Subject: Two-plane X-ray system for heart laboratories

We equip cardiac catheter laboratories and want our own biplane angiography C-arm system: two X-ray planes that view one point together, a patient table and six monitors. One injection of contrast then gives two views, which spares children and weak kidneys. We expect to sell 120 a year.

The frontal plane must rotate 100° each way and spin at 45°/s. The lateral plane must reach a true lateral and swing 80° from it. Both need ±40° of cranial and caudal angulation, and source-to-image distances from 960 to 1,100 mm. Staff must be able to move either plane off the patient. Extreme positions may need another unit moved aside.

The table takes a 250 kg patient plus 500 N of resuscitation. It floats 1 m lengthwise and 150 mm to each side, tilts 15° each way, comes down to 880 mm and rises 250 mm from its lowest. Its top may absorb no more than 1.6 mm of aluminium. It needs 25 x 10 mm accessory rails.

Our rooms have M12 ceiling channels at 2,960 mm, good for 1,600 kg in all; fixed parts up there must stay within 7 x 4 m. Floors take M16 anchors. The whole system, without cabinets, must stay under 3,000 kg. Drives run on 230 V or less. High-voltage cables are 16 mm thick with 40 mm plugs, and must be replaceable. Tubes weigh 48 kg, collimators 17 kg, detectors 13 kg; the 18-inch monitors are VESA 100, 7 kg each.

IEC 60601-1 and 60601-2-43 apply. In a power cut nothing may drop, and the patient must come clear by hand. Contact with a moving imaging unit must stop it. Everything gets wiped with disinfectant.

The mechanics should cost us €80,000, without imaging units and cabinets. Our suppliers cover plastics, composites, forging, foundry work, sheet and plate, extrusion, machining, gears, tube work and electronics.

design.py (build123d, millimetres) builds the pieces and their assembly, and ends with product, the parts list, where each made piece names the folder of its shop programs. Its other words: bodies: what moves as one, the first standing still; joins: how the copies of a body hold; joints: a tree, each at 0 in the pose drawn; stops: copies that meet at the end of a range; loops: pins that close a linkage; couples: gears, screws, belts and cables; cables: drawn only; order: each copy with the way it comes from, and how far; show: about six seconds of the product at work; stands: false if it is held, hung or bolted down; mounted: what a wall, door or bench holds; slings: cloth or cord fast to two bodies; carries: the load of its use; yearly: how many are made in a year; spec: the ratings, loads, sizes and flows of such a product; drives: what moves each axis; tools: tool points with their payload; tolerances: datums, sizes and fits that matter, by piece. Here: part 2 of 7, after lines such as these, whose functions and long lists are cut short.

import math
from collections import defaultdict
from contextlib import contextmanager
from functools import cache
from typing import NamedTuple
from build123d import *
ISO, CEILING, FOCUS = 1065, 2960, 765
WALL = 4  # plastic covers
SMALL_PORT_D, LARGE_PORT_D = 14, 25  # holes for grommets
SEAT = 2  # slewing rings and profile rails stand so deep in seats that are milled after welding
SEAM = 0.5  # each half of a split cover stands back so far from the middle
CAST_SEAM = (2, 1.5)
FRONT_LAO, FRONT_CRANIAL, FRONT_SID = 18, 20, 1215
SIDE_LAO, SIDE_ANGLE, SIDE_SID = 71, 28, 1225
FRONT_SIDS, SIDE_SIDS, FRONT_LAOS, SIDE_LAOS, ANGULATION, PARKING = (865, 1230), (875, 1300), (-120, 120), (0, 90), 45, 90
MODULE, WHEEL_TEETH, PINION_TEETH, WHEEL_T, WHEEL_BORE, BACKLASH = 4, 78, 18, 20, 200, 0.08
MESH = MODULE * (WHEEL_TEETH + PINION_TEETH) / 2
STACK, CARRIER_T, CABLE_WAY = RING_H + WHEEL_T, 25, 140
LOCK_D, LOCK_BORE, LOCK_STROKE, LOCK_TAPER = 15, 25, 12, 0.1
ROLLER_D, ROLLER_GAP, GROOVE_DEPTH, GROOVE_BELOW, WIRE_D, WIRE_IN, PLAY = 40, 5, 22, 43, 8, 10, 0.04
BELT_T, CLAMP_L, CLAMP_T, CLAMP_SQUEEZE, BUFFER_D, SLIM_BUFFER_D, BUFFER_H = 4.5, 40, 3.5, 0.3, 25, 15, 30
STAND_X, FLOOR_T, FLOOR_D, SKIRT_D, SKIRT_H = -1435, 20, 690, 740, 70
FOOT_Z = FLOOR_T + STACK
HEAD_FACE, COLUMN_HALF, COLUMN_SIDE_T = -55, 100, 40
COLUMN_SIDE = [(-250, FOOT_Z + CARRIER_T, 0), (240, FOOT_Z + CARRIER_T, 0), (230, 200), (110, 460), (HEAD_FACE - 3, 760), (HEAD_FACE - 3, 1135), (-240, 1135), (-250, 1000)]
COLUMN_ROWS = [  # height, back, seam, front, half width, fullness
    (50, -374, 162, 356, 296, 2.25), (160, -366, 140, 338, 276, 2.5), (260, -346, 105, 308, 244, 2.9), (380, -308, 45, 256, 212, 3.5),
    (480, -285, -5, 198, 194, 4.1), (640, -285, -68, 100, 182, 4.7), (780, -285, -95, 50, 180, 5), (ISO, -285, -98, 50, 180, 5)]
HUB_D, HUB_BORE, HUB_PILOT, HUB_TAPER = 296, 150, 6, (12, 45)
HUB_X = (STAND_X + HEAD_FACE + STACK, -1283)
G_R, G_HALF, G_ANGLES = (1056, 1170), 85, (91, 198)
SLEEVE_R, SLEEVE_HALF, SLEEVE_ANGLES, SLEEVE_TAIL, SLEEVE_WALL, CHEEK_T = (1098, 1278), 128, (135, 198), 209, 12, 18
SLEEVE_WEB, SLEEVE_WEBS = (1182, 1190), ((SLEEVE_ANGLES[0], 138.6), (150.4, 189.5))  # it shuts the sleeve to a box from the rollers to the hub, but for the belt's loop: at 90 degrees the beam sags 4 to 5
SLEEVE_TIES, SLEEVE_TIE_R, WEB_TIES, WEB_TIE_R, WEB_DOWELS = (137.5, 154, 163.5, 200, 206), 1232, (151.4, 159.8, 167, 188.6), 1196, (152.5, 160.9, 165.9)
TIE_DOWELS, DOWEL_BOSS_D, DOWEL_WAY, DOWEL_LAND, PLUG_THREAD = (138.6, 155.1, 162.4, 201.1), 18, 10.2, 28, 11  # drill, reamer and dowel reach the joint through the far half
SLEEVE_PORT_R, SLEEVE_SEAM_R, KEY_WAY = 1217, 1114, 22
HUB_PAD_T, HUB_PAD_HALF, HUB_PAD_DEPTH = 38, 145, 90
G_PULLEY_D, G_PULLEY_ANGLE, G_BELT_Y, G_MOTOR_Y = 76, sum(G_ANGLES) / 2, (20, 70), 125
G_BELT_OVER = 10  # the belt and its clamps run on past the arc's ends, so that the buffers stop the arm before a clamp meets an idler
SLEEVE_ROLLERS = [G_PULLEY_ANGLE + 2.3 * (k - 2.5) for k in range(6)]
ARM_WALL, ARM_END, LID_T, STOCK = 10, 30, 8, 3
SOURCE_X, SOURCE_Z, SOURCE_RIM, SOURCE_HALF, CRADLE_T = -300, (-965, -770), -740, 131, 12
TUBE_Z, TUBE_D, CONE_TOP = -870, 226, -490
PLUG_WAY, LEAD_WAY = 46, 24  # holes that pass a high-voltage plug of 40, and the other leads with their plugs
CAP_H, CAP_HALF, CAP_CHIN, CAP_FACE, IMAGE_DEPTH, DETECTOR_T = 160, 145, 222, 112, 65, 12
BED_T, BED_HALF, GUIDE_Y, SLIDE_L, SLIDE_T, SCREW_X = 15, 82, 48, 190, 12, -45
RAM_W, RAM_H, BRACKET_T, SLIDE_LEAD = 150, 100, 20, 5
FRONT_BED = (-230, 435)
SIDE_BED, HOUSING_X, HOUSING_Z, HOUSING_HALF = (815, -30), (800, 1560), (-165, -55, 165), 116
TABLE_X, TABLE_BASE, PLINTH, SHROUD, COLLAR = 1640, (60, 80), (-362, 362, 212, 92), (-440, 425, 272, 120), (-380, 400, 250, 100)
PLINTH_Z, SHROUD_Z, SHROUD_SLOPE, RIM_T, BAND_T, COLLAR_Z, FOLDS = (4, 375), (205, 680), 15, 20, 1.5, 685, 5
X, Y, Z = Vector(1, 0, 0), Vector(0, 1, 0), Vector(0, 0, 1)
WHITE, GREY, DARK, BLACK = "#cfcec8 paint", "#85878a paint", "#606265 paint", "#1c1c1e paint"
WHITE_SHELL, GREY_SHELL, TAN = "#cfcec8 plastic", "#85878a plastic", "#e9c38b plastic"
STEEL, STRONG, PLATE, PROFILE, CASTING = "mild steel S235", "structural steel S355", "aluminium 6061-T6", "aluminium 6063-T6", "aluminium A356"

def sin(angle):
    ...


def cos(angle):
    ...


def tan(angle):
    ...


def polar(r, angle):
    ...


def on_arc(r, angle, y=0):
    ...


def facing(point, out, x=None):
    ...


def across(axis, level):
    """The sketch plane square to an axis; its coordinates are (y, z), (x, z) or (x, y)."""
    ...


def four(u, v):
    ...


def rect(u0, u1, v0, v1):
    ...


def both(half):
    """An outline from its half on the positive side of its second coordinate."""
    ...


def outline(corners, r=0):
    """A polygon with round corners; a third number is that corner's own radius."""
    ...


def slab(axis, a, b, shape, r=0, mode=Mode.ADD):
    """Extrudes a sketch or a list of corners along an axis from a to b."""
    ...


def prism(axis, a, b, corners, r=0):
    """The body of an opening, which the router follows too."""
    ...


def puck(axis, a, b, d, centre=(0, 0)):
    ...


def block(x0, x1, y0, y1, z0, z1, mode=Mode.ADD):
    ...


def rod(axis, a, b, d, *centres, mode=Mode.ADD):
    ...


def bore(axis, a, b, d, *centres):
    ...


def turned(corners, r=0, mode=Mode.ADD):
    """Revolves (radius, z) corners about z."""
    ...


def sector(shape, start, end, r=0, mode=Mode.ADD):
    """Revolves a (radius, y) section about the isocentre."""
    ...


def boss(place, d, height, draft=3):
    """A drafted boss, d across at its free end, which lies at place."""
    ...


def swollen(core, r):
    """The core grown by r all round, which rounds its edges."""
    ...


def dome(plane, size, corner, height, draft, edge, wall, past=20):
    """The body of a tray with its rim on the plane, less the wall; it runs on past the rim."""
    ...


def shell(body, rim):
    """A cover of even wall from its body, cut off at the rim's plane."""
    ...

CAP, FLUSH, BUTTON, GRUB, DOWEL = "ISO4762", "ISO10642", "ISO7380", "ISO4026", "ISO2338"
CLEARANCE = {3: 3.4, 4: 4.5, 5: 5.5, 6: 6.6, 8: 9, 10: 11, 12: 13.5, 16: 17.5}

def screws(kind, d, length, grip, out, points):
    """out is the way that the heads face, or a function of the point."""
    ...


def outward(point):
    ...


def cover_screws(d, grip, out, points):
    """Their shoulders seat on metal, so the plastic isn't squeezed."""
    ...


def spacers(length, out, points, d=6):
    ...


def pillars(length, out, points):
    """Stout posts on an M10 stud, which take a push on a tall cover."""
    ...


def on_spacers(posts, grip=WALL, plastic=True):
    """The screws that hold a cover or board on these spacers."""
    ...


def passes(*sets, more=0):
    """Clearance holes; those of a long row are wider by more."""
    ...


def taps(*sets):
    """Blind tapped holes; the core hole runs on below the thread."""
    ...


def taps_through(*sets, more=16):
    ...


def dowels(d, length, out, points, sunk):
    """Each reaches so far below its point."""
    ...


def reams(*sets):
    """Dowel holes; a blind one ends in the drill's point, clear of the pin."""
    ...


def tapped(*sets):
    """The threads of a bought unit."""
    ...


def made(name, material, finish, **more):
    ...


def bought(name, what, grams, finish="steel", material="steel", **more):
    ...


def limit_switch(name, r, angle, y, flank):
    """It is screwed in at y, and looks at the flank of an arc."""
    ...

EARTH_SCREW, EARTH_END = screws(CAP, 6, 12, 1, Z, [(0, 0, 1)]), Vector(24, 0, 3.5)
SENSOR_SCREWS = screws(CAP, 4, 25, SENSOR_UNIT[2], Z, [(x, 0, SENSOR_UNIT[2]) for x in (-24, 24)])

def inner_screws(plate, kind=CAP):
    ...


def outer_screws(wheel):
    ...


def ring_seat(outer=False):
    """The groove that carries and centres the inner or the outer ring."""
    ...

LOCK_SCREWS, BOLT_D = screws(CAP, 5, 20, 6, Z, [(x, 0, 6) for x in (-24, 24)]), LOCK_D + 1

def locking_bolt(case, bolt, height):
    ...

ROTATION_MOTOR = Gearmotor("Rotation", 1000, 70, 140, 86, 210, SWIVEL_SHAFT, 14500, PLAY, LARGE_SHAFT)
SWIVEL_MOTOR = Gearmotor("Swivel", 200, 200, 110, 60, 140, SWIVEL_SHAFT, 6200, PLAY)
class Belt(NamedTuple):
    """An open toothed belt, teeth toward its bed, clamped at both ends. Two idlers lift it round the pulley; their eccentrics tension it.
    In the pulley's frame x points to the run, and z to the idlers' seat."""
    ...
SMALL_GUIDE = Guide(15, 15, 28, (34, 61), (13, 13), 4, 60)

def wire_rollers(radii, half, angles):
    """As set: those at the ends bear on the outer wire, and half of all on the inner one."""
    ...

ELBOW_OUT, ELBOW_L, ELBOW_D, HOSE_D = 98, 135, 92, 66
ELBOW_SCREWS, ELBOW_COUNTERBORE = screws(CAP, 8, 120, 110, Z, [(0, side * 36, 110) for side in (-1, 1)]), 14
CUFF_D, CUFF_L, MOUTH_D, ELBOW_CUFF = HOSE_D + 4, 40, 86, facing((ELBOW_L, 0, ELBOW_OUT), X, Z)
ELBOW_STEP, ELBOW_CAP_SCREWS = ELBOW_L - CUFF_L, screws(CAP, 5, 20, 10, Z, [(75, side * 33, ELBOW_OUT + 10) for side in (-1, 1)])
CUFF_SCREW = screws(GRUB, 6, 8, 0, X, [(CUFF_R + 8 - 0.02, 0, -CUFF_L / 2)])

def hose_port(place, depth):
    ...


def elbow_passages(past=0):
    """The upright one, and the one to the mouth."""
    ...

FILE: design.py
def elbow_trough(past=0):
    """The lower half's passages, with a ramp across their corner, so that the cables bend at three diameters."""
    with BuildPart() as p:
        add(elbow_passages(past))
        slab("y", -17, 17, [(10, ELBOW_OUT - 58), (68, ELBOW_OUT), (10, ELBOW_OUT)])
        split(bisect_by=across("z", ELBOW_OUT), keep=Keep.BOTTOM)
    return p.part


def elbow_counterbores(past=0):
    """They are open to the side, which leaves no thin edge."""
    seats = [(*at.position, d / 2) for s, d in ((ELBOW_SCREWS, ELBOW_COUNTERBORE), (ELBOW_CAP_SCREWS, 10)) for at in s.places]
    return [prism("z", z, ELBOW_OUT + 50 + past, rect(x - r, x + r, y - math.copysign(r, y), math.copysign(ELBOW_D / 2 + r + 1, y)), r - 0.5) for x, y, z, r in seats]


@cache
def elbow_body(side):
    """It stands on z = 0, and its mouth points to +x. It parts at the hose's axis: the plugs go straight down through the lower half, the cables are laid into its trough, and the cap shuts it."""
    with BuildPart() as p:
        turned([(0, 0), (ELBOW_D / 2, 0), (ELBOW_D / 2, ELBOW_OUT + 47, 40), (0, ELBOW_OUT + 47)])
        rod("x", 0, ELBOW_L, MOUTH_D, (0, ELBOW_OUT))
        fillet(p.edges().group_by(Axis.X)[-1], 5)
        split(bisect_by=Plane((0, 0, ELBOW_OUT), z_dir=side * Z))
    return p.part


@made("Hose elbow", CASTING, GREY)
def make_hose_elbow():
    with BuildPart() as p:
        add(elbow_body(-1))
        add(elbow_trough(), mode=Mode.SUBTRACT)
        passes(ELBOW_SCREWS)
        taps(ELBOW_CAP_SCREWS)
    return p.part


@made("Elbow cap", CASTING, GREY)
def make_elbow_cap():
    with BuildPart() as p:
        add(elbow_body(1))
        add([*elbow_passages(), *elbow_counterbores()], mode=Mode.SUBTRACT)
        passes(ELBOW_SCREWS, ELBOW_CAP_SCREWS)
        taps_through(CUFF_SCREW.on(ELBOW_CUFF), more=3)
    return p.part


HANDLE_FOOT = 27
HANDLE_SCREWS = screws(FLUSH, 6, 35, HANDLE_FOOT, Z, [(x, 0, HANDLE_FOOT) for x in (-32, -6)])


@cache
def handle_body():
    with BuildPart() as p:
        slab("z", 0, HANDLE_FOOT, rect(-46, 46, -17, 17), 8)
        fillet(p.edges().group_by(Axis.Z)[-1], 5)
        with BuildLine() as grip:
            ThreePointArc((20, 0, 15), (110, 0, 56), (200, 0, 70))
        with BuildSketch(Plane(grip.line @ 0, z_dir=grip.line % 0)):
            Circle(11)
        sweep()
        with Locations(grip.line @ 1):
            Sphere(12)
    return p.part


@made("Handle", CASTING, "#e2a95f paint")
def make_handle():
    with BuildPart() as p:
        add(handle_body())
        passes(HANDLE_SCREWS)
    return p.part


# ---------------------------------------------------------------- brake board, one in each stand and in the table

BOARD, BOARD_HOLES, BOARD_T = (100, 70), four(45, 30), 1.6
BOARD_SPACERS = spacers(10, Z, [(*c, 0) for c in BOARD_HOLES], 3)
SUPPLY_SOCKET, CONTROL_SOCKET, SWITCH_SOCKET, SOCKET_TOP = (-45, 14), (22, 30), (45, 12), 18.6
BRAKE_SOCKETS = [(17 * k - 26.75, -29) for k in range(4)]


@made("Brake board", "FR4", "green")
def make_brake_board():
    with BuildPart() as p:
        slab("z", 0, BOARD_T, four(BOARD[0] / 2, BOARD[1] / 2))
        bore("z", 0, BOARD_T, 3.2, *BOARD_HOLES)
    return p.part


def grommet(hole, panel):
    r = hole / 2
    with BuildPart() as p:
        turned([(r - 2, 2.5), (r + 3, 2.5, 1.5), (r + 3, 0), (r, 0), (r, -panel), (r + 1.2, -panel), (r - 0.5, -panel - 3), (r - 2, -panel - 3)])
    return p.part


@bought("Small grommet", "rubber grommet for a 14 hole in 1.5 sheet", 1, "black rubber", "rubber")
def make_small_grommet():
    return grommet(SMALL_PORT_D, BAND_T)


@bought("Large grommet", "rubber grommet for a 25 hole in a 7 wall", 4, "black rubber", "rubber")
def make_large_grommet():
    return grommet(LARGE_PORT_D, 3 + WALL)


@bought("Tie grommet", "rubber grommet for a 25 hole in a 12 wall", 5, "black rubber", "rubber")
def make_tie_grommet():
    return grommet(LARGE_PORT_D, TIE_T)


INLET_T = 3
INLET_SCREWS = screws(FLUSH, 4, 10, INLET_T, Z, [(*polar(CABLE_WAY / 2 + 6, a), FLOOR_T + INLET_T) for a in (30, 150, 270)])
TABLE_INLET_T = 15
TABLE_INLET_SCREWS = screws(CAP, 4, 25, TABLE_INLET_T, -Z, [(*polar(66, a), TABLE_BASE[0] - TABLE_INLET_T) for a in (90, 180, 270)])


def inlet_holes(axis):
    """One for each cable that comes out of the floor there."""
    for lead in CABLES:
        for x, y, z in (lead["through"][end][1] for end in (0, -1)):
            if z <= 0 and abs(x - axis) < CABLE_WAY / 2:
                bore("z", 0, TABLE_BASE[0], lead["d"], (x - axis, y))


@bought("Stand inlet", f"cable entry plate for a {CABLE_WAY} hole, with split inserts that grip each cable", 250, "black plastic", "PA6")
def make_stand_inlet():
    with BuildPart() as p:
        rod("z", 2, FLOOR_T, CABLE_WAY - 1.5)
        rod("z", FLOOR_T, FLOOR_T + INLET_T, CABLE_WAY + 26)
        passes(INLET_SCREWS)
        inlet_holes(STAND_X)
    return p.part


@bought("Table inlet", "cable entry plate 146, with split inserts that grip each cable", 250, "black plastic", "PA6")
def make_table_inlet():
    """It turns with the table. Below it the cables hang free, and twist over the depth of the floor box."""
    with BuildPart() as p:
        rod("z", TABLE_BASE[0] - TABLE_INLET_T, TABLE_BASE[0], 146)
        passes(TABLE_INLET_SCREWS)
        inlet_holes(TABLE_X)
    return p.part


STOP_SCREWS = screws(CAP, 8, 45, 35, Z, [(0, side * 22, 35) for side in (-1, 1)])


@made("Stop block", PLATE, "aluminium")
def make_stop_block():
    with BuildPart() as p:
        block(-10, 10, -33, 33, 0, STOP_SCREWS.grip)
        passes(STOP_SCREWS)
    return p.part


# ---------------------------------------------------------------- X-ray source, alike in both planes

SOURCE_MID = sum(SOURCE_Z) / 2
PORT_Z = SOURCE_RIM - CRADLE_T
BEAM_WINDOW_D, WINDOW_BEAD, CONE_SEAM, CONE_STEP = 124, 2, (-614, -645), 1.5
BEAM_WINDOW = puck("z", CONE_TOP - 10, CONE_TOP + WINDOW_BEAD, BEAM_WINDOW_D)
SOURCE_NECK, SOURCE_NOSE, SOURCE_WAIST = 116, 310, (-190, 200)
CRADLE_SCREWS = screws(CAP, 12, 30, CRADLE_T, X, [(SOURCE_X + CRADLE_T, y, SOURCE_MID + z) for y, z in four(52, 55)])
TUBE_SCREWS = screws(CAP, 10, 30, CRADLE_T, Z, [(*c, SOURCE_RIM) for c in four(112, 45)])
COLLIMATOR_SCREWS = screws(CAP, 8, 20, 10, Z, [(*c, SOURCE_RIM + 10) for c in four(55, 100)])
CHAMBER_SCREWS = screws(CAP, 4, 30, 20, Z, [(*c, CONE_TOP - 10) for c in four(66, 62)])
CONE_SCREWS = cover_screws(5, WALL, Z, [(x, y, SOURCE_RIM + WALL) for x in (-250, 250) for y in (-70, 70)])
SOURCE_PORTS = [(0, -26), (0, 26), (-32, 0), (32, 0)]  # high voltage twice, oil, stator and collimator
SOURCE_SENSOR, ELECTRODE_PORT = Pos(148, 0, SOURCE_RIM) * Rot(0, 0, 90), (178, 0)
COVE_R, OPEN_END_LEAN = WALL / 2, 3  # the covers' inside corners are round, and the open end leans so that the mould shuts there
HATCH_HALF, HATCH_DEPTH, HATCH_T, HATCH_SCREW_X, NOSE_BAND = 110, 185, 1, 60, 32


def hatch_screws(depth):
    return cover_screws(5, WALL + HATCH_T, lambda p: outward(p) * cos(1) - Z * sin(1), [(x, y, SOURCE_RIM - depth) for x, y in four(HATCH_SCREW_X, SOURCE_HALF + HATCH_T - depth * tan(1))])


TUBE_COVER_SCREWS, HATCH_SCREWS = hatch_screws(6), hatch_screws(160)


def lead_holes(frame, ports, depth):
    """The first two pass the high-voltage plugs."""
    for k, at in enumerate(ports):
        with Locations(frame * Pos(at)):
            Hole((PLUG_WAY if k < 2 else LEAD_WAY) / 2, depth)


@made("Cradle flange", STEEL, GREY)
def make_cradle_flange():
    with BuildPart() as p:
        slab("x", SOURCE_X, SOURCE_X + CRADLE_T, [(-95, SOURCE_Z[0] + 8, 20), (95, SOURCE_Z[0] + 8, 20), (95, PORT_Z), (-95, PORT_Z)])
        bore("x", SOURCE_X, SOURCE_X + CRADLE_T, 104, (0, SOURCE_MID))
        passes(CRADLE_SCREWS)
    return p.part


@made("Port plate", STEEL, GREY)
def make_port_plate():
    neck, waist = SOURCE_NECK - WALL - 2, SOURCE_HALF - WALL - CRADLE_T * tan(1)
    with BuildPart() as p:
        slab("z", PORT_Z, SOURCE_RIM, both([(SOURCE_X, neck, 0), (-165, neck), (-145, waist), (145, waist), (165, neck), (SOURCE_NOSE - 25, neck)]), 12)
        bore("z", PORT_Z, SOURCE_RIM, 70)
        bore("z", PORT_Z, SOURCE_RIM, 30, (-150, 0))
        bore("z", PORT_Z, SOURCE_RIM, 7, ELECTRODE_PORT)
        passes(TUBE_SCREWS)
        taps_through(COLLIMATOR_SCREWS, CONE_SCREWS, SENSOR_SCREWS.on(SOURCE_SENSOR))
        taps(TUBE_COVER_SCREWS)
    return p.part


@made("Cradle gusset", STEEL, GREY)
def make_cradle_gusset():
    x = SOURCE_X + CRADLE_T
    with BuildPart() as p:
        slab("y", -4, 4, [(x, PORT_Z), (x, PORT_Z - 170), (x + 20, PORT_Z - 170), (x + 140, PORT_Z - 20), (x + 140, PORT_Z)])
    return p.part


@bought("X-ray tube", "rotating-anode X-ray tube assembly 125 kV, 0.5 / 0.8 mm, lead-lined, oil-cooled, with thermal switch", 48000, DARK, threads=TUBE_SCREWS.threads() + HATCH_SCREWS.threads())
def make_xray_tube():
    with BuildPart() as p:
        revolve(Pos(0, 0, TUBE_Z) * outline([(-200, 0), (-200, 70, 15), (-130, 70), (-130, TUBE_D / 2, 25), (135, TUBE_D / 2, 25), (135, 72), (275, 72, 20), (275, 0)]), Axis((0, 0, TUBE_Z), X))
        slab("z", PORT_Z - 45, PORT_Z, four(126, 60), 12)
        rod("x", -222, -200, 40, (-26, TUBE_Z), (26, TUBE_Z))  # high-voltage sockets
        bore("z", -FOCUS, PORT_Z, 50)
        for place in HATCH_SCREWS.places:
            boss(place * Pos(0, 0, -HATCH_SCREWS.grip), 16, 24)
        tapped(TUBE_SCREWS, HATCH_SCREWS)
    return p.part


@bought("Collimator", "motorised cardiac collimator 24 V with copper filters", 17000, "#3c3e42 paint", threads=CHAMBER_SCREWS.threads())
def make_collimator():
    with BuildPart() as p:
        slab("z", SOURCE_RIM, SOURCE_RIM + 10, four(80, 112), 10)
        slab("z", SOURCE_RIM + 10, CONE_TOP - 30, four(95, 84), 18)
        passes(COLLIMATOR_SCREWS)
        tapped(CHAMBER_SCREWS)
    return p.part


@bought("Dose chamber", "dose-area ionisation chamber 150 x 140 with sleeved fixing holes, plugged into the collimator", 350, "#2a2a2c plastic", "PC")
def make_dose_chamber():
    with BuildPart() as p:
        slab("z", CONE_TOP - 30, CONE_TOP - 10, four(76, 72), 8)
        passes(CHAMBER_SCREWS)
    return p.part


@cache
def tube_cover_body(wall):
    """A narrow hull from the arm to the nose, a wider and deeper waist round the anode, and a band round the nose. The hatches are moulded on."""
    hulls = [((SOURCE_X - 40, SOURCE_NOSE), SOURCE_NECK, (-968, -1002, -975), 14), (SOURCE_WAIST, SOURCE_HALF, (-1003, -1022, -1001), 20),
             ((SOURCE_NOSE - NOSE_BAND, SOURCE_NOSE + 1), SOURCE_NECK + 1, (-983, -982.5, -981), 9)]
    with BuildPart() as p:
        for (x0, x1), half, (start, mid, end), r in hulls:
            top, lean = SOURCE_RIM + 20, 290 * tan(1)
            with BuildSketch() as side:
                with BuildLine():
                    Polyline((x0 + r + lean, start + r), (x0 + r, top), (x1 - r, top), (x1 - r - lean, end + r))
                    ThreePointArc((x1 - r - lean, end + r), ((x0 + x1) / 2, mid + r), (x0 + r + lean, start + r))
                make_face()
            with BuildPart(mode=Mode.PRIVATE) as core:
                slab("y", -half, half, side.sketch_local)
                w = half - r / cos(1)
                slab("x", x0, x1, [(-w - 30 * tan(1), SOURCE_RIM + 30), (-w + 300 * tan(1), SOURCE_RIM - 300), (w - 300 * tan(1), SOURCE_RIM - 300), (w + 30 * tan(1), SOURCE_RIM + 30)], mode=Mode.INTERSECT)
            add(split(swollen(core.part, r - wall), TUBE_COVER_RIM.offset(-10), mode=Mode.PRIVATE))
            if half == SOURCE_HALF:
                fillet(p.edges(Select.NEW).filter_by(lambda e: e.center().Z < SOURCE_RIM), COVE_R + wall)
        if not wall:
            with BuildPart(mode=Mode.PRIVATE) as hatches:
                extrude(across("z", SOURCE_RIM) * outline(four(HATCH_HALF, SOURCE_HALF + HATCH_T)), -HATCH_DEPTH, taper=1)
            add(hatches.part)
        split(bisect_by=Plane((SOURCE_X, 0, SOURCE_Z[0] - 10), z_dir=on_arc(1, OPEN_END_LEAN)))
    return p.part


TUBE_COVER_RIM = Plane((0, 0, SOURCE_RIM), X, -Z)


@made("Tube cover", "ABS V0", WHITE_SHELL)  # conductive paint on its inside is a collision electrode
def make_tube_cover():
    with BuildPart() as p:
        shell(tube_cover_body, TUBE_COVER_RIM)
        passes(TUBE_COVER_SCREWS, HATCH_SCREWS)
    return p.part


@cache
def cone_body(wall):
    r, (x0, x1) = 20, SOURCE_WAIST
    with BuildPart() as core:
        for z, grow in ((SOURCE_RIM - 20, (0, 0)), (-612, (-7, -4)), (CONE_TOP - r, (-74, -22))):
            with BuildSketch(Plane.XY.offset(z)):
                with Locations(((x0 + x1) / 2, 0)):
                    Rectangle(x1 - x0 - 2 * r + 2 * grow[0] - 2, 2 * (SOURCE_HALF - r + grow[1]) - 2)
        loft(ruled=True)
    return swollen(core.part, r - wall)


@cache
def collimator_cover_body(wall):
    """A bead runs round the beam's window."""
    (x0, x1), (high, low) = SOURCE_WAIST, (z - wall for z in CONE_SEAM)
    with BuildPart() as p:
        with BuildSketch(across("y", 0)):
            with BuildLine():
                Polyline((x0 - 10, high), (x0 - 10, SOURCE_RIM - 50), (x1 + 10, SOURCE_RIM - 50), (x1 + 10, high))
                ThreePointArc((x1 + 10, high), ((x0 + x1) / 2, low), (x0 - 10, high))
            make_face()
        extrude(amount=SOURCE_HALF + 10, both=True)
        add(cone_body(wall - CONE_STEP), mode=Mode.INTERSECT)
        add(cone_body(wall))
        if not wall:
            slab("z", SOURCE_RIM, SOURCE_RIM + WALL, rect(SOURCE_X, SOURCE_NOSE, -SOURCE_NECK, SOURCE_NECK), 14)
            fillet(p.edges().filter_by(Plane.XY).filter_by(lambda e: x0 < e.center().X < x1 and abs(e.center().Z - SOURCE_RIM - WALL) < 0.01), COVE_R)
            turned([(0, CONE_TOP - 1), (BEAM_WINDOW_D / 2 + 11, CONE_TOP - 1), (BEAM_WINDOW_D / 2 + 8, CONE_TOP + WINDOW_BEAD), (0, CONE_TOP + WINDOW_BEAD)])
    return p.part


@made("Collimator cover", "ABS V0", WHITE_SHELL)  # conductive paint on its inside is a collision electrode
def make_collimator_cover():
    with BuildPart() as p:
        shell(collimator_cover_body, across("z", SOURCE_RIM))
        add(BEAM_WINDOW, mode=Mode.SUBTRACT)
        passes(CONE_SCREWS)
    return p.part


@made("Beam pane", "PC", "#2a2a2c plastic")
def make_beam_pane():
    """It is glued all round behind the window, and keeps liquids out."""
    with BuildPart() as p:
        rod("z", CONE_TOP - WALL - 1, CONE_TOP - WALL, BEAM_WINDOW_D + 20)
    return p.part


# ---------------------------------------------------------------- flat detector, alike in both planes: z = 0 is the cap's face, the chin lies toward -y

CAP_DRAFT, CAP_BLOCK, CAP_SCREW_X = 1.5, 20, 128
CAP_BLOCKS = [Pos(0, y, 0) * Rot(0, 0, turn) for y in (-140, 100) for turn in (0, 180)]
CAP_SCREW = screws(FLUSH, 5, 25, DETECTOR_T, Z, [(CAP_SCREW_X, 0, CAP_H + DETECTOR_T)])
CAP_SCREWS, CAP_WINDOW = CAP_SCREW.on(*CAP_BLOCKS), prism("z", 0, 12, four(98, 98), 13)
CAP_SENSOR = facing((0, -165, CAP_H), -Z, X)
DETECTOR_SCREWS = screws(FLUSH, 6, 20, DETECTOR_T, Z, [(*c, CAP_H + DETECTOR_T) for c in four(95, 95)])


@bought("Flat detector", "cardiac flat detector, 250 mm diagonal field, with scatter grid, 24 V 60 W", 13000, "#c4c4c0 paint", "aluminium", threads=DETECTOR_SCREWS.threads())
def make_flat_detector():
    with BuildPart() as p:
        slab("z", 1.5, 45, four(97, 97), 12)
        slab("z", 45, CAP_H, four(112, 112), 14)
        block(78, 86, -25, 25, 1.5, 4, Mode.SUBTRACT)  # grid release
        tapped(DETECTOR_SCREWS)
    return p.part


@cache
def cap_body(wall):
    r = 26
    with BuildPart() as core:
        side, top = CAP_HALF - r, CAP_FACE - 12
        rim, knee = (side + 20 * tan(CAP_DRAFT), CAP_H + 20), (side - (CAP_H - 58) * tan(CAP_DRAFT), 58)
        slab("y", -CAP_CHIN, CAP_CHIN, [(-rim[0], rim[1]), (-knee[0], knee[1]), (-top, r), (top, r), knee, rim])
        slab("x", -CAP_CHIN, CAP_CHIN, [(r - CAP_CHIN, rim[1]), (r + 2 - CAP_CHIN, 118), (-top, r), (top, r), knee, rim], mode=Mode.INTERSECT)
    return swollen(core.part, r - wall)


@made("Sensor cap", "ABS V0", TAN)  # conductive paint on its inside is the collision electrode
def make_sensor_cap():
    with BuildPart() as p:
        shell(cap_body, Plane((0, 0, CAP_H - 0.3), X, -Z))
        add(CAP_WINDOW, mode=Mode.SUBTRACT)
    return p.part


@made("Cap block", "ABS V0", "white plastic")
def make_cap_block():
    wall = CAP_HALF - WALL - 0.03
    with BuildPart() as p:
        slab("y", -CAP_BLOCK / 2, CAP_BLOCK / 2, [(CAP_SCREW_X - 10, CAP_H), (CAP_SCREW_X - 10, CAP_H - CAP_BLOCK), (wall - CAP_BLOCK * tan(CAP_DRAFT), CAP_H - CAP_BLOCK), (wall, CAP_H)])
        taps(CAP_SCREW)
    return p.part


# ---------------------------------------------------------------- detector slides: z = 0 is the bed's end toward the isocentre

RAM_X = SMALL_GUIDE.top + SLIDE_T
RAM_PORTS = [(RAM_X + RAM_H / 2 + u, v) for u, v in four(RAM_H / 2 - 15, RAM_W / 2 - 15)]
PLATE_Z = (32, 160)  # the slide plate leaves room for a folded bellows at each end of the stroke
BLOCKS_AT = [Pos(0, y, sum(PLATE_Z) / 2 + z) for y, z in four(GUIDE_Y, 32)]
BLOCK_SCREWS = SMALL_GUIDE.block_screws(SLIDE_T).on(*BLOCKS_AT)
RAM_SCREWS = screws(FLUSH, 8, 20, SLIDE_T, -X, [(SMALL_GUIDE.top, y, z) for y in (-16, 16) for z in (85, 145)])
NUT_AT, BRACKET_TAIL, CLIP_LOOP, LEAD_INLET_D = 34, 11, (16, 6), 16  # the bracket's narrow tail keeps the clip out of its screws' way
RAM_INLET = (BRACKET_TAIL + CLIP_LOOP[1], NUT_AT + BRACKET_T / 2 + CLIP_LOOP[0])  # the detector's lead rides in the bed's slot, beside the nut bracket
CLIP_SCREW, RAM_CLIP, CHAIN_X, CHAIN_R = screws(BUTTON, 5, 12, 2, Z, [(0, 0, 2)]), facing((SCREW_X - 26, BRACKET_TAIL, NUT_AT + BRACKET_T / 2), Y, Z), -108, 36
NUT_BRACKET_SCREWS = screws(CAP, 5, 25, 15, -X, [(SMALL_GUIDE.top - 15, y, NUT_AT + BRACKET_T / 2) for y in (-23, 23)])
NUT_SCREWS = screws(CAP, 4, 20, 8, Z, [(SCREW_X + x, 0, NUT_AT + BRACKET_T + 8) for x in (-17, 17)])
SERVO_SCREWS = screws(CAP, 4, 30, BRACKET_T, -Z, [(SCREW_X + x, y, 0) for x, y in four(16, 16)])
SERVO_BRACKET_SCREWS = screws(FLUSH, 6, 25, BED_T, X, [(0, y, BRACKET_T / 2) for y in (-28, 28)])


class Slide(NamedTuple):
    name: str
    sids: tuple
    sid: int
    start: int  # of the bed, from the isocentre
    centre: int  # of the beam, above the bed
    anchor: tuple  # the post that holds the fixed end of the lead's chain: its height behind the bed, and its place

    @property
    def travel(self):
        return self.sids[1] - self.sids[0]

    @property
    def length(self):
        return self.travel + SLIDE_L + 5

    @property
    def place(self):
        return self.sid - self.sids[0] + 2

    @property
    def face(self):
        return self.sid - FOCUS - IMAGE_DEPTH - self.start

    @property
    def ram(self):
        """Its two ends, from the slide plate."""
        return self.face + CAP_H + DETECTOR_T - self.place, SLIDE_L + 25

    @property
    def servo(self):
        return Pos(0, 0, self.travel + 80)

    @property
    def rails(self):
        return [Pos(0, y, 0) for y in (-GUIDE_Y, GUIDE_Y)]

    @property
    def post(self):
        return spacers(self.anchor[0], -X, [(-BED_T, *self.anchor[1:])], 5)

    @property
    def clip(self):
        return facing((-BED_T - self.anchor[0], *self.anchor[1:]), -X, -Y)

    def foot_screws(self):
        return screws(FLUSH, 8, 35, DETECTOR_T, -Z, [(*c, self.ram[0] - DETECTOR_T) for c in RAM_PORTS])

    def lid_screws(self):
        return screws(FLUSH, 5, 16, 4, Z, [(*c, self.ram[1] + 4) for c in RAM_PORTS])


FRONT = Slide("Frontal", FRONT_SIDS, FRONT_SID, FRONT_BED[1], -FRONT_BED[0], (150, 38, 240))
SIDE = Slide("Lateral", SIDE_SIDS, SIDE_SID, SIDE_BED[0], -SIDE_BED[1], (87, -38, 270))
DETECTOR_AT = {FRONT: Pos(FRONT.centre, 0, FRONT.face - FRONT.place), SIDE: Pos(SIDE.centre, 0, SIDE.face - SIDE.place) * Rot(0, 0, -90)}
GUIDE_15, SCREW_SERVO = "profile rail guide size 15", "servo 100 W 48 V with spring brake, multiturn encoder and direct ball screw 12 x 5"
bought("Small block", GUIDE_15, 180, threads=SMALL_GUIDE.block_screws(SLIDE_T).threads())
for slide in (FRONT, SIDE):
    bought(f"{slide.name} guide rail", GUIDE_15, round(1.45 * slide.length))
    bought(f"{slide.name} ball screw", SCREW_SERVO, slide.travel)


def slide_bed(slide, half):
    """The slot's ends are the hard stops."""
    block(-BED_T, 0, -half, half, 0, slide.length)
    slab("x", -BED_T, 0, rect(-30, 30, NUT_AT + 2, NUT_AT + 2 + BRACKET_T + slide.travel), 4, Mode.SUBTRACT)
    slab("x", -BED_T, 0, rect(RAM_INLET[0] - 7, 30, NUT_AT + slide.travel, RAM_INLET[1] + 10 + slide.travel), 4, Mode.SUBTRACT)
    taps(slide.post)
    taps_through(SMALL_GUIDE.rail_screws(slide.length).on(*slide.rails))
    passes(SERVO_BRACKET_SCREWS.on(slide.servo))


@bought("Lead clip", "cushioned clip for a 9 mm cable, with the end link of a mini energy chain 10 x 10", 5, "black plastic", "PA6")
def make_lead_clip():
    x, z = CLIP_LOOP
    with BuildPart() as p:
        block(-6, x, -6, 6, 0, CLIP_SCREW.grip)
        slab("y", -6, 6, rect(x - z, x + z, 0, 2 * z), 3)
        bore("y", -6, 6, 9, CLIP_LOOP)
        passes(CLIP_SCREW)
    return p.part


@bought("Slide servo", SCREW_SERVO, 900, BLACK, threads=SERVO_SCREWS.threads())
def make_slide_servo():
    with BuildPart() as p:
        slab("z", BRACKET_T, BRACKET_T + 66, rect(SCREW_X - 21, SCREW_X + 21, -21, 21), 4)
        rod("z", BRACKET_T + 66, BRACKET_T + 88, 38, (SCREW_X, 0))
        rod("z", BRACKET_T - 3, BRACKET_T, 23.6, (SCREW_X, 0))
        bore("z", 0, BRACKET_T + 30, 12.06, (SCREW_X, 0))
        tapped(SERVO_SCREWS)
    return p.part


@cache
def make_ball_screw(slide):
    with BuildPart() as p:
        rod("z", NUT_AT - 12, slide.servo.position.Z + BRACKET_T + 29.9, 12, (SCREW_X, 0))
    return p.part


@bought("Ball nut", SCREW_SERVO, 130)
def make_ball_nut():
    with BuildPart() as p:
        rod("z", NUT_AT - 8, NUT_AT + BRACKET_T, 23.6, (SCREW_X, 0))
        slab("z", NUT_AT + BRACKET_T, NUT_AT + BRACKET_T + 8, rect(SCREW_X - 23, SCREW_X + 23, -12.2, 12.2), 8)
        bore("z", 0, 80, 12.06, (SCREW_X, 0))
        passes(NUT_SCREWS)
    return p.part


@made("Nut bracket", PLATE, "aluminium")
def make_nut_bracket():
    with BuildPart() as p:
        shoulder = SMALL_GUIDE.top - NUT_BRACKET_SCREWS.grip
        slab("z", NUT_AT, NUT_AT + BRACKET_T, both([(SCREW_X - 34, BRACKET_TAIL, 2), (SCREW_X - 19, BRACKET_TAIL), (SCREW_X - 12, 17), (shoulder, 17), (shoulder, 29), (SMALL_GUIDE.top, 29)]))
        bore("z", NUT_AT, NUT_AT + BRACKET_T, 24, (SCREW_X, 0))
        taps_through(NUT_SCREWS)
        taps_through(CLIP_SCREW.on(RAM_CLIP))
        passes(NUT_BRACKET_SCREWS)
    return p.part


@made("Servo bracket", PLATE, "aluminium")
def make_servo_bracket():
    with BuildPart() as p:
        block(SCREW_X - 25, -BED_T, -40, 40, 0, BRACKET_T)
        bore("z", 0, BRACKET_T, 24, (SCREW_X, 0))
        passes(SERVO_SCREWS)
        taps(SERVO_BRACKET_SCREWS)
    return p.part


TRIM_T = 25
TRIM_SCREWS = screws(FLUSH, 8, 35, TRIM_T, Z, [(x, 0, TRIM_T) for x in (-60, 60)])


@made("Trim weight", STEEL, DARK)
def make_trim_weight():
    with BuildPart() as p:
        slab("z", 0, TRIM_T, four(110, 34), 6)
        passes(TRIM_SCREWS)
    return p.part


@made("Slide plate", PLATE, "aluminium")
def make_slide_plate():
    with BuildPart() as p:
        slab("x", SMALL_GUIDE.top, RAM_X, rect(-72, 72, *PLATE_Z), 5)
        bore("x", SMALL_GUIDE.top, RAM_X, LEAD_INLET_D, RAM_INLET)
        passes(BLOCK_SCREWS, RAM_SCREWS)
        taps_through(NUT_BRACKET_SCREWS)
    return p.part


def ram_section():
    with BuildSketch() as s:
        add(outline(both([(RAM_X, RAM_W / 2, 6), (RAM_X + RAM_H, RAM_W / 2, 16)])))
        add(outline(both([(RAM_X + 10, 49), (RAM_X + 26, 49), (RAM_X + 26, 69), (RAM_X + 74, 69), (RAM_X + 74, 49), (RAM_X + 94, 49)]), 3), mode=Mode.SUBTRACT)
    return s.sketch


RAM_HANDLES = [facing((RAM_X + 40, side * RAM_W / 2, FRONT.ram[0] + 215), side * Y, -Z) for side in (-1, 1)]

def ram(slide):
    with BuildPart() as p:
        slab("z", *slide.ram, ram_section())
        taps_through(RAM_SCREWS, more=6)
        taps(slide.foot_screws(), slide.lid_screws())
        bore("x", RAM_X - 1, RAM_X + 12, LEAD_INLET_D, RAM_INLET)
        if slide is FRONT:
            taps_through(HANDLE_SCREWS.on(*RAM_HANDLES), more=1)
    return p.part


@made("Frontal ram", PROFILE, WHITE)
def make_frontal_ram():
    return ram(FRONT)


@made("Lateral ram", PROFILE, WHITE)
def make_lateral_ram():
    return ram(SIDE)


@made("Ram lid", PLATE, WHITE)
def make_ram_lid():
    with BuildPart() as p:
        slab("z", FRONT.ram[1], FRONT.ram[1] + 4, both([(RAM_X, RAM_W / 2, 6), (RAM_X + RAM_H, RAM_W / 2, 16)]))
        passes(FRONT.lid_screws())
    return p.part


def detector_plate(slide, ear):
    back = DETECTOR_AT[slide].inverse()
    with BuildPart() as p:
        slab("z", CAP_H, CAP_H + DETECTOR_T, [(3 - CAP_HALF, 3 - CAP_CHIN), (CAP_HALF - 3, 3 - CAP_CHIN), (CAP_HALF - 3, CAP_HALF - 3), (3 - CAP_HALF, CAP_HALF - 3), *ear], 24)
        passes(CAP_SCREWS, DETECTOR_SCREWS, slide.foot_screws().on(back))
        taps_through(SENSOR_SCREWS.on(CAP_SENSOR))
        with Locations(back * Pos(RAM_X + 68, 0, slide.ram[0])):
            Hole(12, 20)
    return p.part


@made("Frontal detector plate", PLATE, GREY)
def make_frontal_detector_plate():
    x, y = RAM_X - FRONT.centre, RAM_W / 2 + 3
    return detector_plate(FRONT, [(3 - CAP_HALF, y, 6), (x, y, 6), (x, -y, 6), (3 - CAP_HALF, -y, 6)])


@made("Lateral detector plate", PLATE, GREY)
def make_lateral_detector_plate():
    return detector_plate(SIDE, [])


# ---------------------------------------------------------------- floor stand

FOOT_RING = facing((0, 0, FOOT_Z), -Z, X)
HEAD_RING = facing((HEAD_FACE, 0, ISO), X, -Z)
FOOT_MOTOR_AT = FOOT_RING * Pos(MESH, 0, -CARRIER_T)
HEAD_MOTOR_AT = HEAD_RING * Pos(MESH, 0, -CARRIER_T) * Rot(0, 0, 180)
COLUMN_BACK, COLUMN_FRONT = COLUMN_ROWS[-1][1], COLUMN_ROWS[-1][3]
BACK_SPACERS = pillars(HEAD_FACE - CARRIER_T - COLUMN_BACK - WALL, -X, [(HEAD_FACE - CARRIER_T, y, z) for y, z in ((-24, 560), (24, 560), (0, 956))])
FRONT_SPACERS = pillars(COLUMN_FRONT - WALL - HEAD_FACE, X, [(HEAD_FACE, side * y, z) for side in (-1, 1) for y, z in ((20, 814), (46, 840))])
SKIRT_SPACERS = spacers(SKIRT_H - WALL - FLOOR_T, Z, [(*polar(328, a), FLOOR_T) for a in (75, 105, 255, 285)])
COLUMN_ELBOW = facing((-168, -COLUMN_HALF - COLUMN_SIDE_T, 785), -Y, -Z)
SKIRT_WINDOW, HUB_WINDOW = puck("z", SKIRT_H - 6, SKIRT_H, 500), puck("x", 0, COLUMN_FRONT + 1, HUB_D + 6, (0, ISO))
ELBOW_X, _, ELBOW_Z = COLUMN_ELBOW.position
ELBOW_WINDOW = prism("y", -184, -166, [(ELBOW_X - 49, ELBOW_Z - 49, 48), (ELBOW_X + 110, ELBOW_Z - 49), (ELBOW_X + 110, ELBOW_Z + 49), (ELBOW_X - 49, ELBOW_Z + 49, 48)], 11)  # open to the seam
FILLER_GAP = 26
FILLER_SPACERS = spacers(FILLER_GAP, -Y, [(ELBOW_X + 60, COLUMN_ELBOW.position.Y, ELBOW_Z + z) for z in (-30, 30)])
STAND_BOARD, STAND_EARTH = facing((-145, COLUMN_HALF, 400), -Y, X), Pos(-170, -62, FOOT_Z + CARRIER_T)
STAND_LOCK_R, STAND_LOCK_PITCH = 185, 45
STAND_LOCK = Pos(-STAND_LOCK_R, 0, FOOT_Z + CARRIER_T) * Rot(0, 0, 90)
locking_bolt("Swivel lock", "Swivel bolt", FOOT_Z + CARRIER_T)


@made("Stand floor plate", STEEL, DARK)
def make_stand_floor_plate():
    with BuildPart() as p:
        rod("z", 0, FLOOR_T, FLOOR_D)
        bore("z", 0, FLOOR_T, CABLE_WAY)
        bore("z", 0, FLOOR_T, CLEARANCE[16], *[polar(295, a) for a in range(0, 360, 45)])  # M16 floor anchors
        bore("z", 0, FLOOR_T, LOCK_D, *[polar(-STAND_LOCK_R, a) for a in range(-PARKING, PARKING + 1, STAND_LOCK_PITCH)])
        taps_through(outer_screws(WHEEL_T).on(FOOT_RING), SKIRT_SPACERS)
        taps(INLET_SCREWS)
    return p.part


@cache
def skirt_body(wall):
    return dome(across("z", 1), (SKIRT_D, SKIRT_D), None, SKIRT_H - 1, 12, 14, wall)


@made("Foot skirt", "ABS V0", WHITE_SHELL)
def make_foot_skirt():
    """One of two halves, which slide in under the column's covers."""
    with BuildPart() as p:
        shell(skirt_body, across("z", 1))
        split(bisect_by=Plane((0, SEAM, 0), z_dir=Y))
        add(SKIRT_WINDOW, mode=Mode.SUBTRACT)
        passes(on_spacers(SKIRT_SPACERS))
    return p.part


@made("Column foot", STEEL, DARK)
def make_column_foot():
    with BuildPart() as p:
        slab("z", FOOT_Z, FOOT_Z + CARRIER_T, both([(-275, 160), (-100, 225), (150, 225), (270, 155)]), 40)
        bore("z", FOOT_Z, FOOT_Z + CARRIER_T, CABLE_WAY)
        bore("z", FOOT_Z, FOOT_Z + CARRIER_T, LOCK_BORE, (-STAND_LOCK_R, 0))
        add(FOOT_RING * ring_seat(), mode=Mode.SUBTRACT)
        passes(inner_screws(CARRIER_T).on(FOOT_RING))
        taps_through(LOCK_SCREWS.on(STAND_LOCK), STAY_FOOT_SCREWS.on(*BACK_STAYS, *FRONT_STAYS))
        SWIVEL_MOTOR.seat(FOOT_MOTOR_AT, CARRIER_T)
        taps(EARTH_SCREW.on(STAND_EARTH))
    return p.part


@made("Column face", STEEL, DARK)
def make_column_face():
    back = HEAD_FACE - CARRIER_T
    with BuildPart() as p:
        slab("x", back, HEAD_FACE, [(-COLUMN_HALF, 330), (COLUMN_HALF, 330), (COLUMN_HALF, ISO + 125, 50), (-COLUMN_HALF, ISO + 125, 50)])
        bore("x", back, HEAD_FACE, CABLE_WAY, (0, ISO))
        add(HEAD_RING * ring_seat(), mode=Mode.SUBTRACT)
        passes(inner_screws(CARRIER_T).on(HEAD_RING))
        ROTATION_MOTOR.seat(HEAD_MOTOR_AT, CARRIER_T)
        taps_through(BACK_SPACERS, FRONT_SPACERS, more=20)
    return p.part


@made("Column back", STEEL, DARK)
def make_column_back():
    with BuildPart() as p:
        block(-245, -245 + CARRIER_T, -COLUMN_HALF, COLUMN_HALF, FOOT_Z + CARRIER_T, 500)
    return p.part


@made("Column side", STEEL, DARK)
def make_column_side():
    """Both sides are alike, so each has the threads of the elbow and the board."""
    with BuildPart() as p:
        slab("y", -COLUMN_HALF - COLUMN_SIDE_T, -COLUMN_HALF, COLUMN_SIDE, 40)
        add(hose_port(COLUMN_ELBOW, COLUMN_SIDE_T), mode=Mode.SUBTRACT)
        taps_through(ELBOW_SCREWS.on(COLUMN_ELBOW), more=32)
        taps(BOARD_SPACERS.on(Pos(0, -2 * COLUMN_HALF - COLUMN_SIDE_T, 0) * STAND_BOARD), FILLER_SPACERS)
    return p.part


def eased(rows, z):
    """The row at height z, on curves that never overshoot the given rows."""
    z = min(max(z, rows[0][0]), rows[-1][0])
    rates = [[(v - u) / (b[0] - a[0]) for u, v in zip(a, b)] for a, b in zip(rows, rows[1:])]
    slopes = [rates[0], *([2 * p * q / (p + q) if p * q > 0 else 0 for p, q in zip(a, b)] for a, b in zip(rates, rates[1:])), [0] * len(rows[0])]
    k = max(i for i in range(len(rows) - 1) if rows[i][0] <= z)
    h = rows[k + 1][0] - rows[k][0]
    t = (z - rows[k][0]) / h
    return [(1 + 2 * t) * (1 - t) ** 2 * a + t * (1 - t) ** 2 * h * p + t * t * (3 - 2 * t) * b + t * t * (t - 1) * h * q for a, b, p, q in zip(rows[k], rows[k + 1], slopes[k], slopes[k + 1])]


def column_point(z, t, way):
    """On the column's skin: t runs from 0 at the seam to 90 at the front (way 1) or back (way -1)."""
    _, back, seam, front, half, n = eased(COLUMN_ROWS, z)
    r = (abs(cos(t)) ** n + abs(sin(t)) ** n) ** (-1 / n)
    depth = (front - seam if way > 0 else seam - back) * r * sin(t)
    return Vector(seam + way * depth, (half - depth * tan(2)) * r * cos(t), z)


COVER_STAY, STAY_LEAN, STAY_GRIP = (122, 24, 20), 10.5, WALL + 1.5  # it stands on the column's foot, and its tip leans as the covers do there
STAY_FOOT_SCREWS = screws(CAP, 8, 35, COVER_STAY[2], Z, [(-x, 0, COVER_STAY[2] / 2) for x in (85, 110)])
STAY_TIP_SCREW = cover_screws(6, STAY_GRIP, X * cos(STAY_LEAN) + Z * sin(STAY_LEAN), [(X * cos(STAY_LEAN) + Z * sin(STAY_LEAN)) * STAY_GRIP])


def cover_stays(way, *rays):
    """Square to the skin, with their tips just inside it."""
    z, places = FOOT_Z + CARRIER_T + COVER_STAY[2] / 2, []
    for t in rays:
        out = (column_point(z, t + 0.1, way) - column_point(z, t - 0.1, way)).cross(Z).normalized() * -way
        x, y, _ = column_point(z, t, way) - out * ((STAY_GRIP - 0.45) / cos(STAY_LEAN))
        places += [facing((x, side * y, z), Z, (out.X, side * out.Y, 0)) for side in (-1, 1)]
    return places


BACK_STAYS, FRONT_STAYS = cover_stays(-1, 15), cover_stays(1, 10, 71)


@made("Cover stay", PLATE, "aluminium")
def make_cover_stay():
    (length, width, height), lean = COVER_STAY, COVER_STAY[2] / 2 * tan(STAY_LEAN)
    with BuildPart() as p:
        slab("y", -width / 2, width / 2, [(-length, -height / 2), (lean, -height / 2), (-lean, height / 2), (-length, height / 2)])
        passes(STAY_FOOT_SCREWS)
        taps(STAY_TIP_SCREW)
    return p.part


COLUMN_RAYS = (0, 10, 20, 28, 35, 42, 49, 56, 63, 71, 80, 90)


def column_curve(z, way, wall, side):
    """Half a section, set in by the wall square to the skin; it starts some way beyond the seam."""
    points = []
    for t in COLUMN_RAYS:
        low = min(max(z, COLUMN_ROWS[0][0] + 1), ISO - 1)
        along = column_point(z, t + 0.1, way) - column_point(z, t - 0.1, way)
        normal = along.cross(column_point(low + 1, t, way) - column_point(low - 1, t, way)).normalized() * -way
        level = Vector(normal.X, normal.Y if t < 90 else 0, 0)
        points.append(column_point(z, t, way) - level * (wall / level.length ** 2))
    lead = Vector(way, -tan(2), 0) * (points[1] - points[0]).length
    points = [Vector(q.X, side * q.Y, q.Z) for q in (points[0] - lead, *points)]
    return Edge.make_spline(points, [(points[1] - points[0]) / 10, Y * -side * (points[-1] - points[-2]).length / 10], parameters=[-10, *COLUMN_RAYS], scale=False)


@cache
def column_body(way, wall):
    """The front or back half of the column: a loft up to the head, which is a barrel about the rotation axis."""
    floor, count = COLUMN_ROWS[0][0], 24
    with BuildPart() as p:
        sections = []
        for k in range(count + 1):
            near, far = (column_curve(floor + (ISO - floor) * k / count, way, wall, side) for side in (1, -1))
            sections.append(Face(Wire([near, far, Edge.make_line(near @ 0, far @ 0)])))
        loft(sections)
        axis = Vector((near @ 0).X, 0, ISO)
        revolve(Face(Wire([near, Edge.make_line(near @ 1, axis), Edge.make_line(axis, near @ 0)])), Axis((0, 0, ISO), X), 180)
    return p.part


def column_seam(way):
    """The edge of a cover, seen from the side."""
    seam = [(eased(COLUMN_ROWS, z)[2] + way * 0.8, z) for z in range(-100, ISO + 360, 75)]
    return Edge.make_spline([Vector(c) for c in seam])


def beyond_seam(way):
    seam, x = column_seam(way), -way * 280
    with BuildSketch() as side:
        with BuildLine():
            add(seam)
            Polyline(seam @ 0, (x, (seam @ 0).Y), (x, (seam @ 1).Y), seam @ 1)
        make_face()
    with BuildPart() as p:
        slab("y", -900, 900, side.sketch_local)
    return p.part


def column_cover(way):
    add(column_body(way, 0))
    add([column_body(way, WALL), beyond_seam(way)], mode=Mode.SUBTRACT)
    split(bisect_by=across("z", SKIRT_H + 6))


@made("Column back cover", "ABS V0", GREY_SHELL)
def make_column_back_cover():
    with BuildPart() as p:
        column_cover(-1)
        add(ELBOW_WINDOW, mode=Mode.SUBTRACT)
        passes(on_spacers(BACK_SPACERS), STAY_TIP_SCREW.on(*BACK_STAYS))
    return p.part


@made("Elbow filler", "ABS V0", GREY_SHELL)
def make_elbow_filler():
    """It lies behind the slot that lets the back cover come off past the elbow."""
    y = COLUMN_ELBOW.position.Y - FILLER_GAP
    with BuildPart() as p:
        slab("y", y - WALL, y, rect(ELBOW_X + 8, ELBOW_X + 84, ELBOW_Z - 60, ELBOW_Z + 60), 5)
        bore("y", y - WALL, y, 94, (ELBOW_X, ELBOW_Z))
        passes(on_spacers(FILLER_SPACERS))
    return p.part


def front_cover(side):
    """The two halves part behind the sleeve, and come off sideways with the G-arm in place."""
    with BuildPart() as p:
        column_cover(1)
        add(HUB_WINDOW, mode=Mode.SUBTRACT)
        split(bisect_by=Plane((0, side * SEAM, 0), z_dir=side * Y))
        passes(one_side(on_spacers(FRONT_SPACERS), side), one_side(STAY_TIP_SCREW.on(*FRONT_STAYS), side))
    return p.part


@made("Column front cover", "ABS V0", WHITE_SHELL)
def make_column_front_cover():
    return front_cover(-1)


@made("Column far cover", "ABS V0", WHITE_SHELL)
def make_column_far_cover():
    return front_cover(1)


# ---------------------------------------------------------------- hub and sleeve

HUB_AT = facing((HUB_X[0] - STACK, 0, 0), X, -Z)
HUB_SCREWS = screws(CAP, 12, 60, HUB_PAD_T, X, [(HUB_X[1] + HUB_PAD_T, y, z) for y, z in four(28, 112) + four(66, 84)])
TIE_SCREWS = screws(CAP, 10, 150, SLEEVE_HALF, Y, [on_arc(r, a, SLEEVE_HALF) for r, angles in ((SLEEVE_TIE_R, SLEEVE_TIES), (WEB_TIE_R, WEB_TIES)) for a in angles])
HUB_DOWELS = dowels(10, 30, X, [(HUB_X[1], side * 74, side * 52) for side in (-1, 1)], 15)
SLEEVE_DOWELS = dowels(8, 24, Y, [on_arc(r, a) for r, angles in ((SLEEVE_TIE_R, TIE_DOWELS), (SLEEVE_WEB[1] + 2, WEB_DOWELS)) for a in angles], 12)  # they carry the box's shear across the joint, and are reamed with the halves tied together
DOWEL_PLUGS = screws("Dowel plug", 12, 8, 0, Y, [(p.position.X, SLEEVE_HALF, p.position.Z) for p in SLEEVE_DOWELS.places])
G_ROLLERS = wire_rollers(G_R, G_HALF, SLEEVE_ROLLERS)
ROLLER_PLUGS = screws("Blanking plug", 16, 8, 0, outward, [p.position + outward(p.position) * (SLEEVE_HALF - G_HALF - ROLLER_GAP) for p in G_ROLLERS.places])
G_BELT_MID = sum(G_BELT_Y) / 2
G_BELT = Belt("Angulation", "T10", G_PULLEY_D, 70, G_BELT_Y[1] - G_BELT_Y[0], BELT_T, G_R[1], SLEEVE_HALF - CHEEK_T - G_BELT_MID, 450, cheek=CHEEK_T)  # it is tensioned under the motor pod
G_BELT_ENDS = [end + way * math.degrees(G_BELT_OVER / G_R[1]) for end, way in zip(G_ANGLES, (-1, 1))]
G_LOOP, G_CLAMPS = facing(on_arc(G_BELT.centre, G_PULLEY_ANGLE, G_BELT_MID), Y, on_arc(-1, G_PULLEY_ANGLE)), G_BELT.clamps(G_BELT_ENDS, G_BELT_MID, 2)
G_MOTOR_AT = facing(on_arc(G_BELT.centre, G_PULLEY_ANGLE, G_MOTOR_Y), -Y, on_arc(1, G_PULLEY_ANGLE - 84))
MOTOR_SEAT = Solid.extrude((G_MOTOR_AT * outline(four(59, 59), 11)).face(), Y * 4)
POD_DEPTH = 120
POD_SPACERS = spacers(POD_DEPTH, Y, [on_arc(r, a, SLEEVE_HALF) for r, a in ((1178, G_PULLEY_ANGLE - 4), (1160, G_PULLEY_ANGLE + 10))])
NEAR_ELBOW = facing(on_arc(SLEEVE_PORT_R, 171, SEAT - SLEEVE_HALF), -Y, on_arc(1, 262))
FAR_ELBOW = facing(on_arc(SLEEVE_PORT_R, 195, SLEEVE_HALF - SEAT), Y, on_arc(1, 287))
ELBOW_SEAT_D = ELBOW_D + 2
G_LIMIT, POD_PORT = (G_R[1] - 7, G_PULLEY_ANGLE + 5.3), polar(1212, G_PULLEY_ANGLE + 12)
G_SWITCH = limit_switch("Angulation switch", *G_LIMIT, SLEEVE_HALF, G_HALF)


def one_side(fasteners, side):
    return fasteners._replace(places=tuple(p for p in fasteners.places if p.position.Y * side > 0))


@made("Hub", PLATE, GREY)
def make_hub():
    """It stands on the wheel, and its pilot centres it there."""
    r, top = HUB_D / 2, STACK + HUB_X[1] - HUB_X[0]
    with BuildPart() as p:
        turned([(HUB_BORE / 2, STACK - HUB_PILOT), (WHEEL_BORE / 2 - 1.2, STACK - HUB_PILOT), (WHEEL_BORE / 2 - 0.2, STACK - HUB_PILOT + 1), (WHEEL_BORE / 2 - 0.2, STACK),
                (r - 1, STACK), (r, STACK + 1), (r, top - HUB_TAPER[1]), (r - HUB_TAPER[0], top), (HUB_BORE / 2, top)])
        taps(outer_screws(WHEEL_T), HUB_SCREWS.on(HUB_AT.inverse()))
        reams(HUB_DOWELS.on(HUB_AT.inverse()))
    return p.part


@cache
def sleeve_casting(side):
    """One half as cast, with stock on the joint face, the roller pad, the hub pad and the motor pad."""
    (inner, outer), half, (start, end) = SLEEVE_R, SLEEVE_HALF, SLEEVE_ANGLES
    floor, wall, pad = half - CHEEK_T, outer - SLEEVE_WALL, G_HALF + ROLLER_GAP - STOCK
    flip = lambda corners: [(r, side * y, *more) for r, y, *more in corners]
    with BuildPart() as p:
        sector(flip([(outer, -STOCK), (outer - 3, 92, 12), (outer - 30, half, 12), (inner + 2, half, 5), (inner, floor),
                     (wall - 26, floor, 8), (wall - 5, 84, 8), (wall - 1, -STOCK)]), start, SLEEVE_TAIL)
        for angle in (start, SLEEVE_TAIL - 0.6):
            sector(flip([(G_R[1] + 12, -STOCK), (G_R[1] + 8, floor + 2), (wall - 24, floor + 2), (wall + 2, 84), (wall + 2, -STOCK)]), angle, angle + 0.6)
        sector(flip([(inner - 5, floor - 5), (G_R[1] + 6, floor - 5), (G_R[1] + 7, half + 5), (inner - 5, half + 5)]), end, SLEEVE_TAIL + 1, mode=Mode.SUBTRACT)
        sector(flip([(inner + 4, floor + 2), (inner + 6, pad), (inner + 56, pad), (inner + 58, floor + 2)]), SLEEVE_ROLLERS[0] - 1.6, SLEEVE_ROLLERS[-1] + 1.6)
        for angle in SLEEVE_TIES:
            boss(facing(on_arc(SLEEVE_TIE_R, angle, -side * STOCK), -side * Y), 26, floor + STOCK + 2, 1)
            sector(flip([(SLEEVE_TIE_R, -STOCK), (SLEEVE_TIE_R, floor + 2), (wall - 20, floor + 2), (wall + 2, 84), (wall + 2, -STOCK)]), angle - 0.3, angle + 0.3)
        for angles in SLEEVE_WEBS:
            sector(flip([(SLEEVE_WEB[0], -STOCK), (SLEEVE_WEB[0] - 2, floor + 2), (SLEEVE_WEB[1] + 2, floor + 2), (SLEEVE_WEB[1], -STOCK)]), *angles)
        for r, d, angles in ((WEB_TIE_R, 26, WEB_TIES), (SLEEVE_WEB[1] + 2, DOWEL_BOSS_D, WEB_DOWELS), (SLEEVE_TIE_R, DOWEL_BOSS_D, TIE_DOWELS)):
            for angle in angles:
                boss(facing(on_arc(r, angle, -side * STOCK), -side * Y), d, floor + STOCK + 2, 1)
        for angles in zip(WEB_TIES, WEB_DOWELS):  # a bridge from boss to boss leaves no fin of sand between them
            sector(flip([(SLEEVE_WEB[1] - 3, -STOCK), (SLEEVE_WEB[1] - 3, floor + 2), (WEB_TIE_R + 5, floor + 2), (WEB_TIE_R + 3, -STOCK)]), *sorted(angles))
        for angles in zip(SLEEVE_TIES, TIE_DOWELS):
            sector(flip([(SLEEVE_TIE_R - 8, -STOCK), (SLEEVE_TIE_R - 10, floor + 2), (SLEEVE_TIE_R + 10, floor + 2), (SLEEVE_TIE_R + 8, -STOCK)]), *sorted(angles))
        sector(flip([(SLEEVE_SEAM_R - CAST_SEAM[0], half), (SLEEVE_SEAM_R, half - CAST_SEAM[1]), (SLEEVE_SEAM_R + CAST_SEAM[0], half)]), start - 1, end + 1, mode=Mode.SUBTRACT)
        boss((FAR_ELBOW if side > 0 else NEAR_ELBOW) * Pos(0, 0, SEAT), ELBOW_D, CHEEK_T + 4, 2)
        x0, x1 = HUB_X[1], HUB_X[1] + HUB_PAD_T
        with BuildPart(mode=Mode.PRIVATE) as hub_pad:
            slab("z", -HUB_PAD_HALF, HUB_PAD_HALF, flip([(x0 - 5, -STOCK), (x0 - 2, HUB_PAD_DEPTH - 6), (x0 + 30, floor), (x1 + 5, floor + 2), (x1 + 2, -STOCK)]))
            slab("x", x0 - 10, x1 + 10, both([(-side * STOCK, HUB_PAD_HALF), (side * half, HUB_PAD_HALF - 4)]), mode=Mode.INTERSECT)
        add(hub_pad.part)
        if side > 0:
            with BuildPart(mode=Mode.PRIVATE) as seat:
                with BuildSketch(Plane(G_MOTOR_AT).offset(G_MOTOR_Y - half + CHEEK_T + 15)):
                    with Locations((0, -6.5)):
                        RectangleRounded(114, 121, 16)
                extrude(amount=-CHEEK_T - 15, taper=2)
            add(seat.part)
        sleeve_ends(side)
    return p.part


def sleeve_ends(side):
    """They have draft."""
    for angle, way in ((SLEEVE_ANGLES[0], 1), (SLEEVE_TAIL, -1)):
        split(bisect_by=Plane(Y * -side * (STOCK + 1), z_dir=on_arc(way * cos(1.5), angle + 90, -side * sin(1.5))))


def sleeve_pads(side):
    """What the router takes off the hub pad's two faces, and off the roller pad."""
    pad, (first, *_, last) = G_HALF + ROLLER_GAP, SLEEVE_ROLLERS
    faces = [prism("y", -side * 5, side * HUB_PAD_DEPTH, rect(*x, -HUB_PAD_HALF - 12, HUB_PAD_HALF + 12), 10.5) for x in ((HUB_X[1] - 24, HUB_X[1]), (HUB_X[1] + HUB_PAD_T, HUB_X[1] + HUB_PAD_T + 24))]
    with BuildPart() as p:
        sector(rect(SLEEVE_R[0] - 6, SLEEVE_R[0] + 66, side * (pad - 6), side * pad), first - 2.2, last + 2.2)
    return faces, p.part.solid()
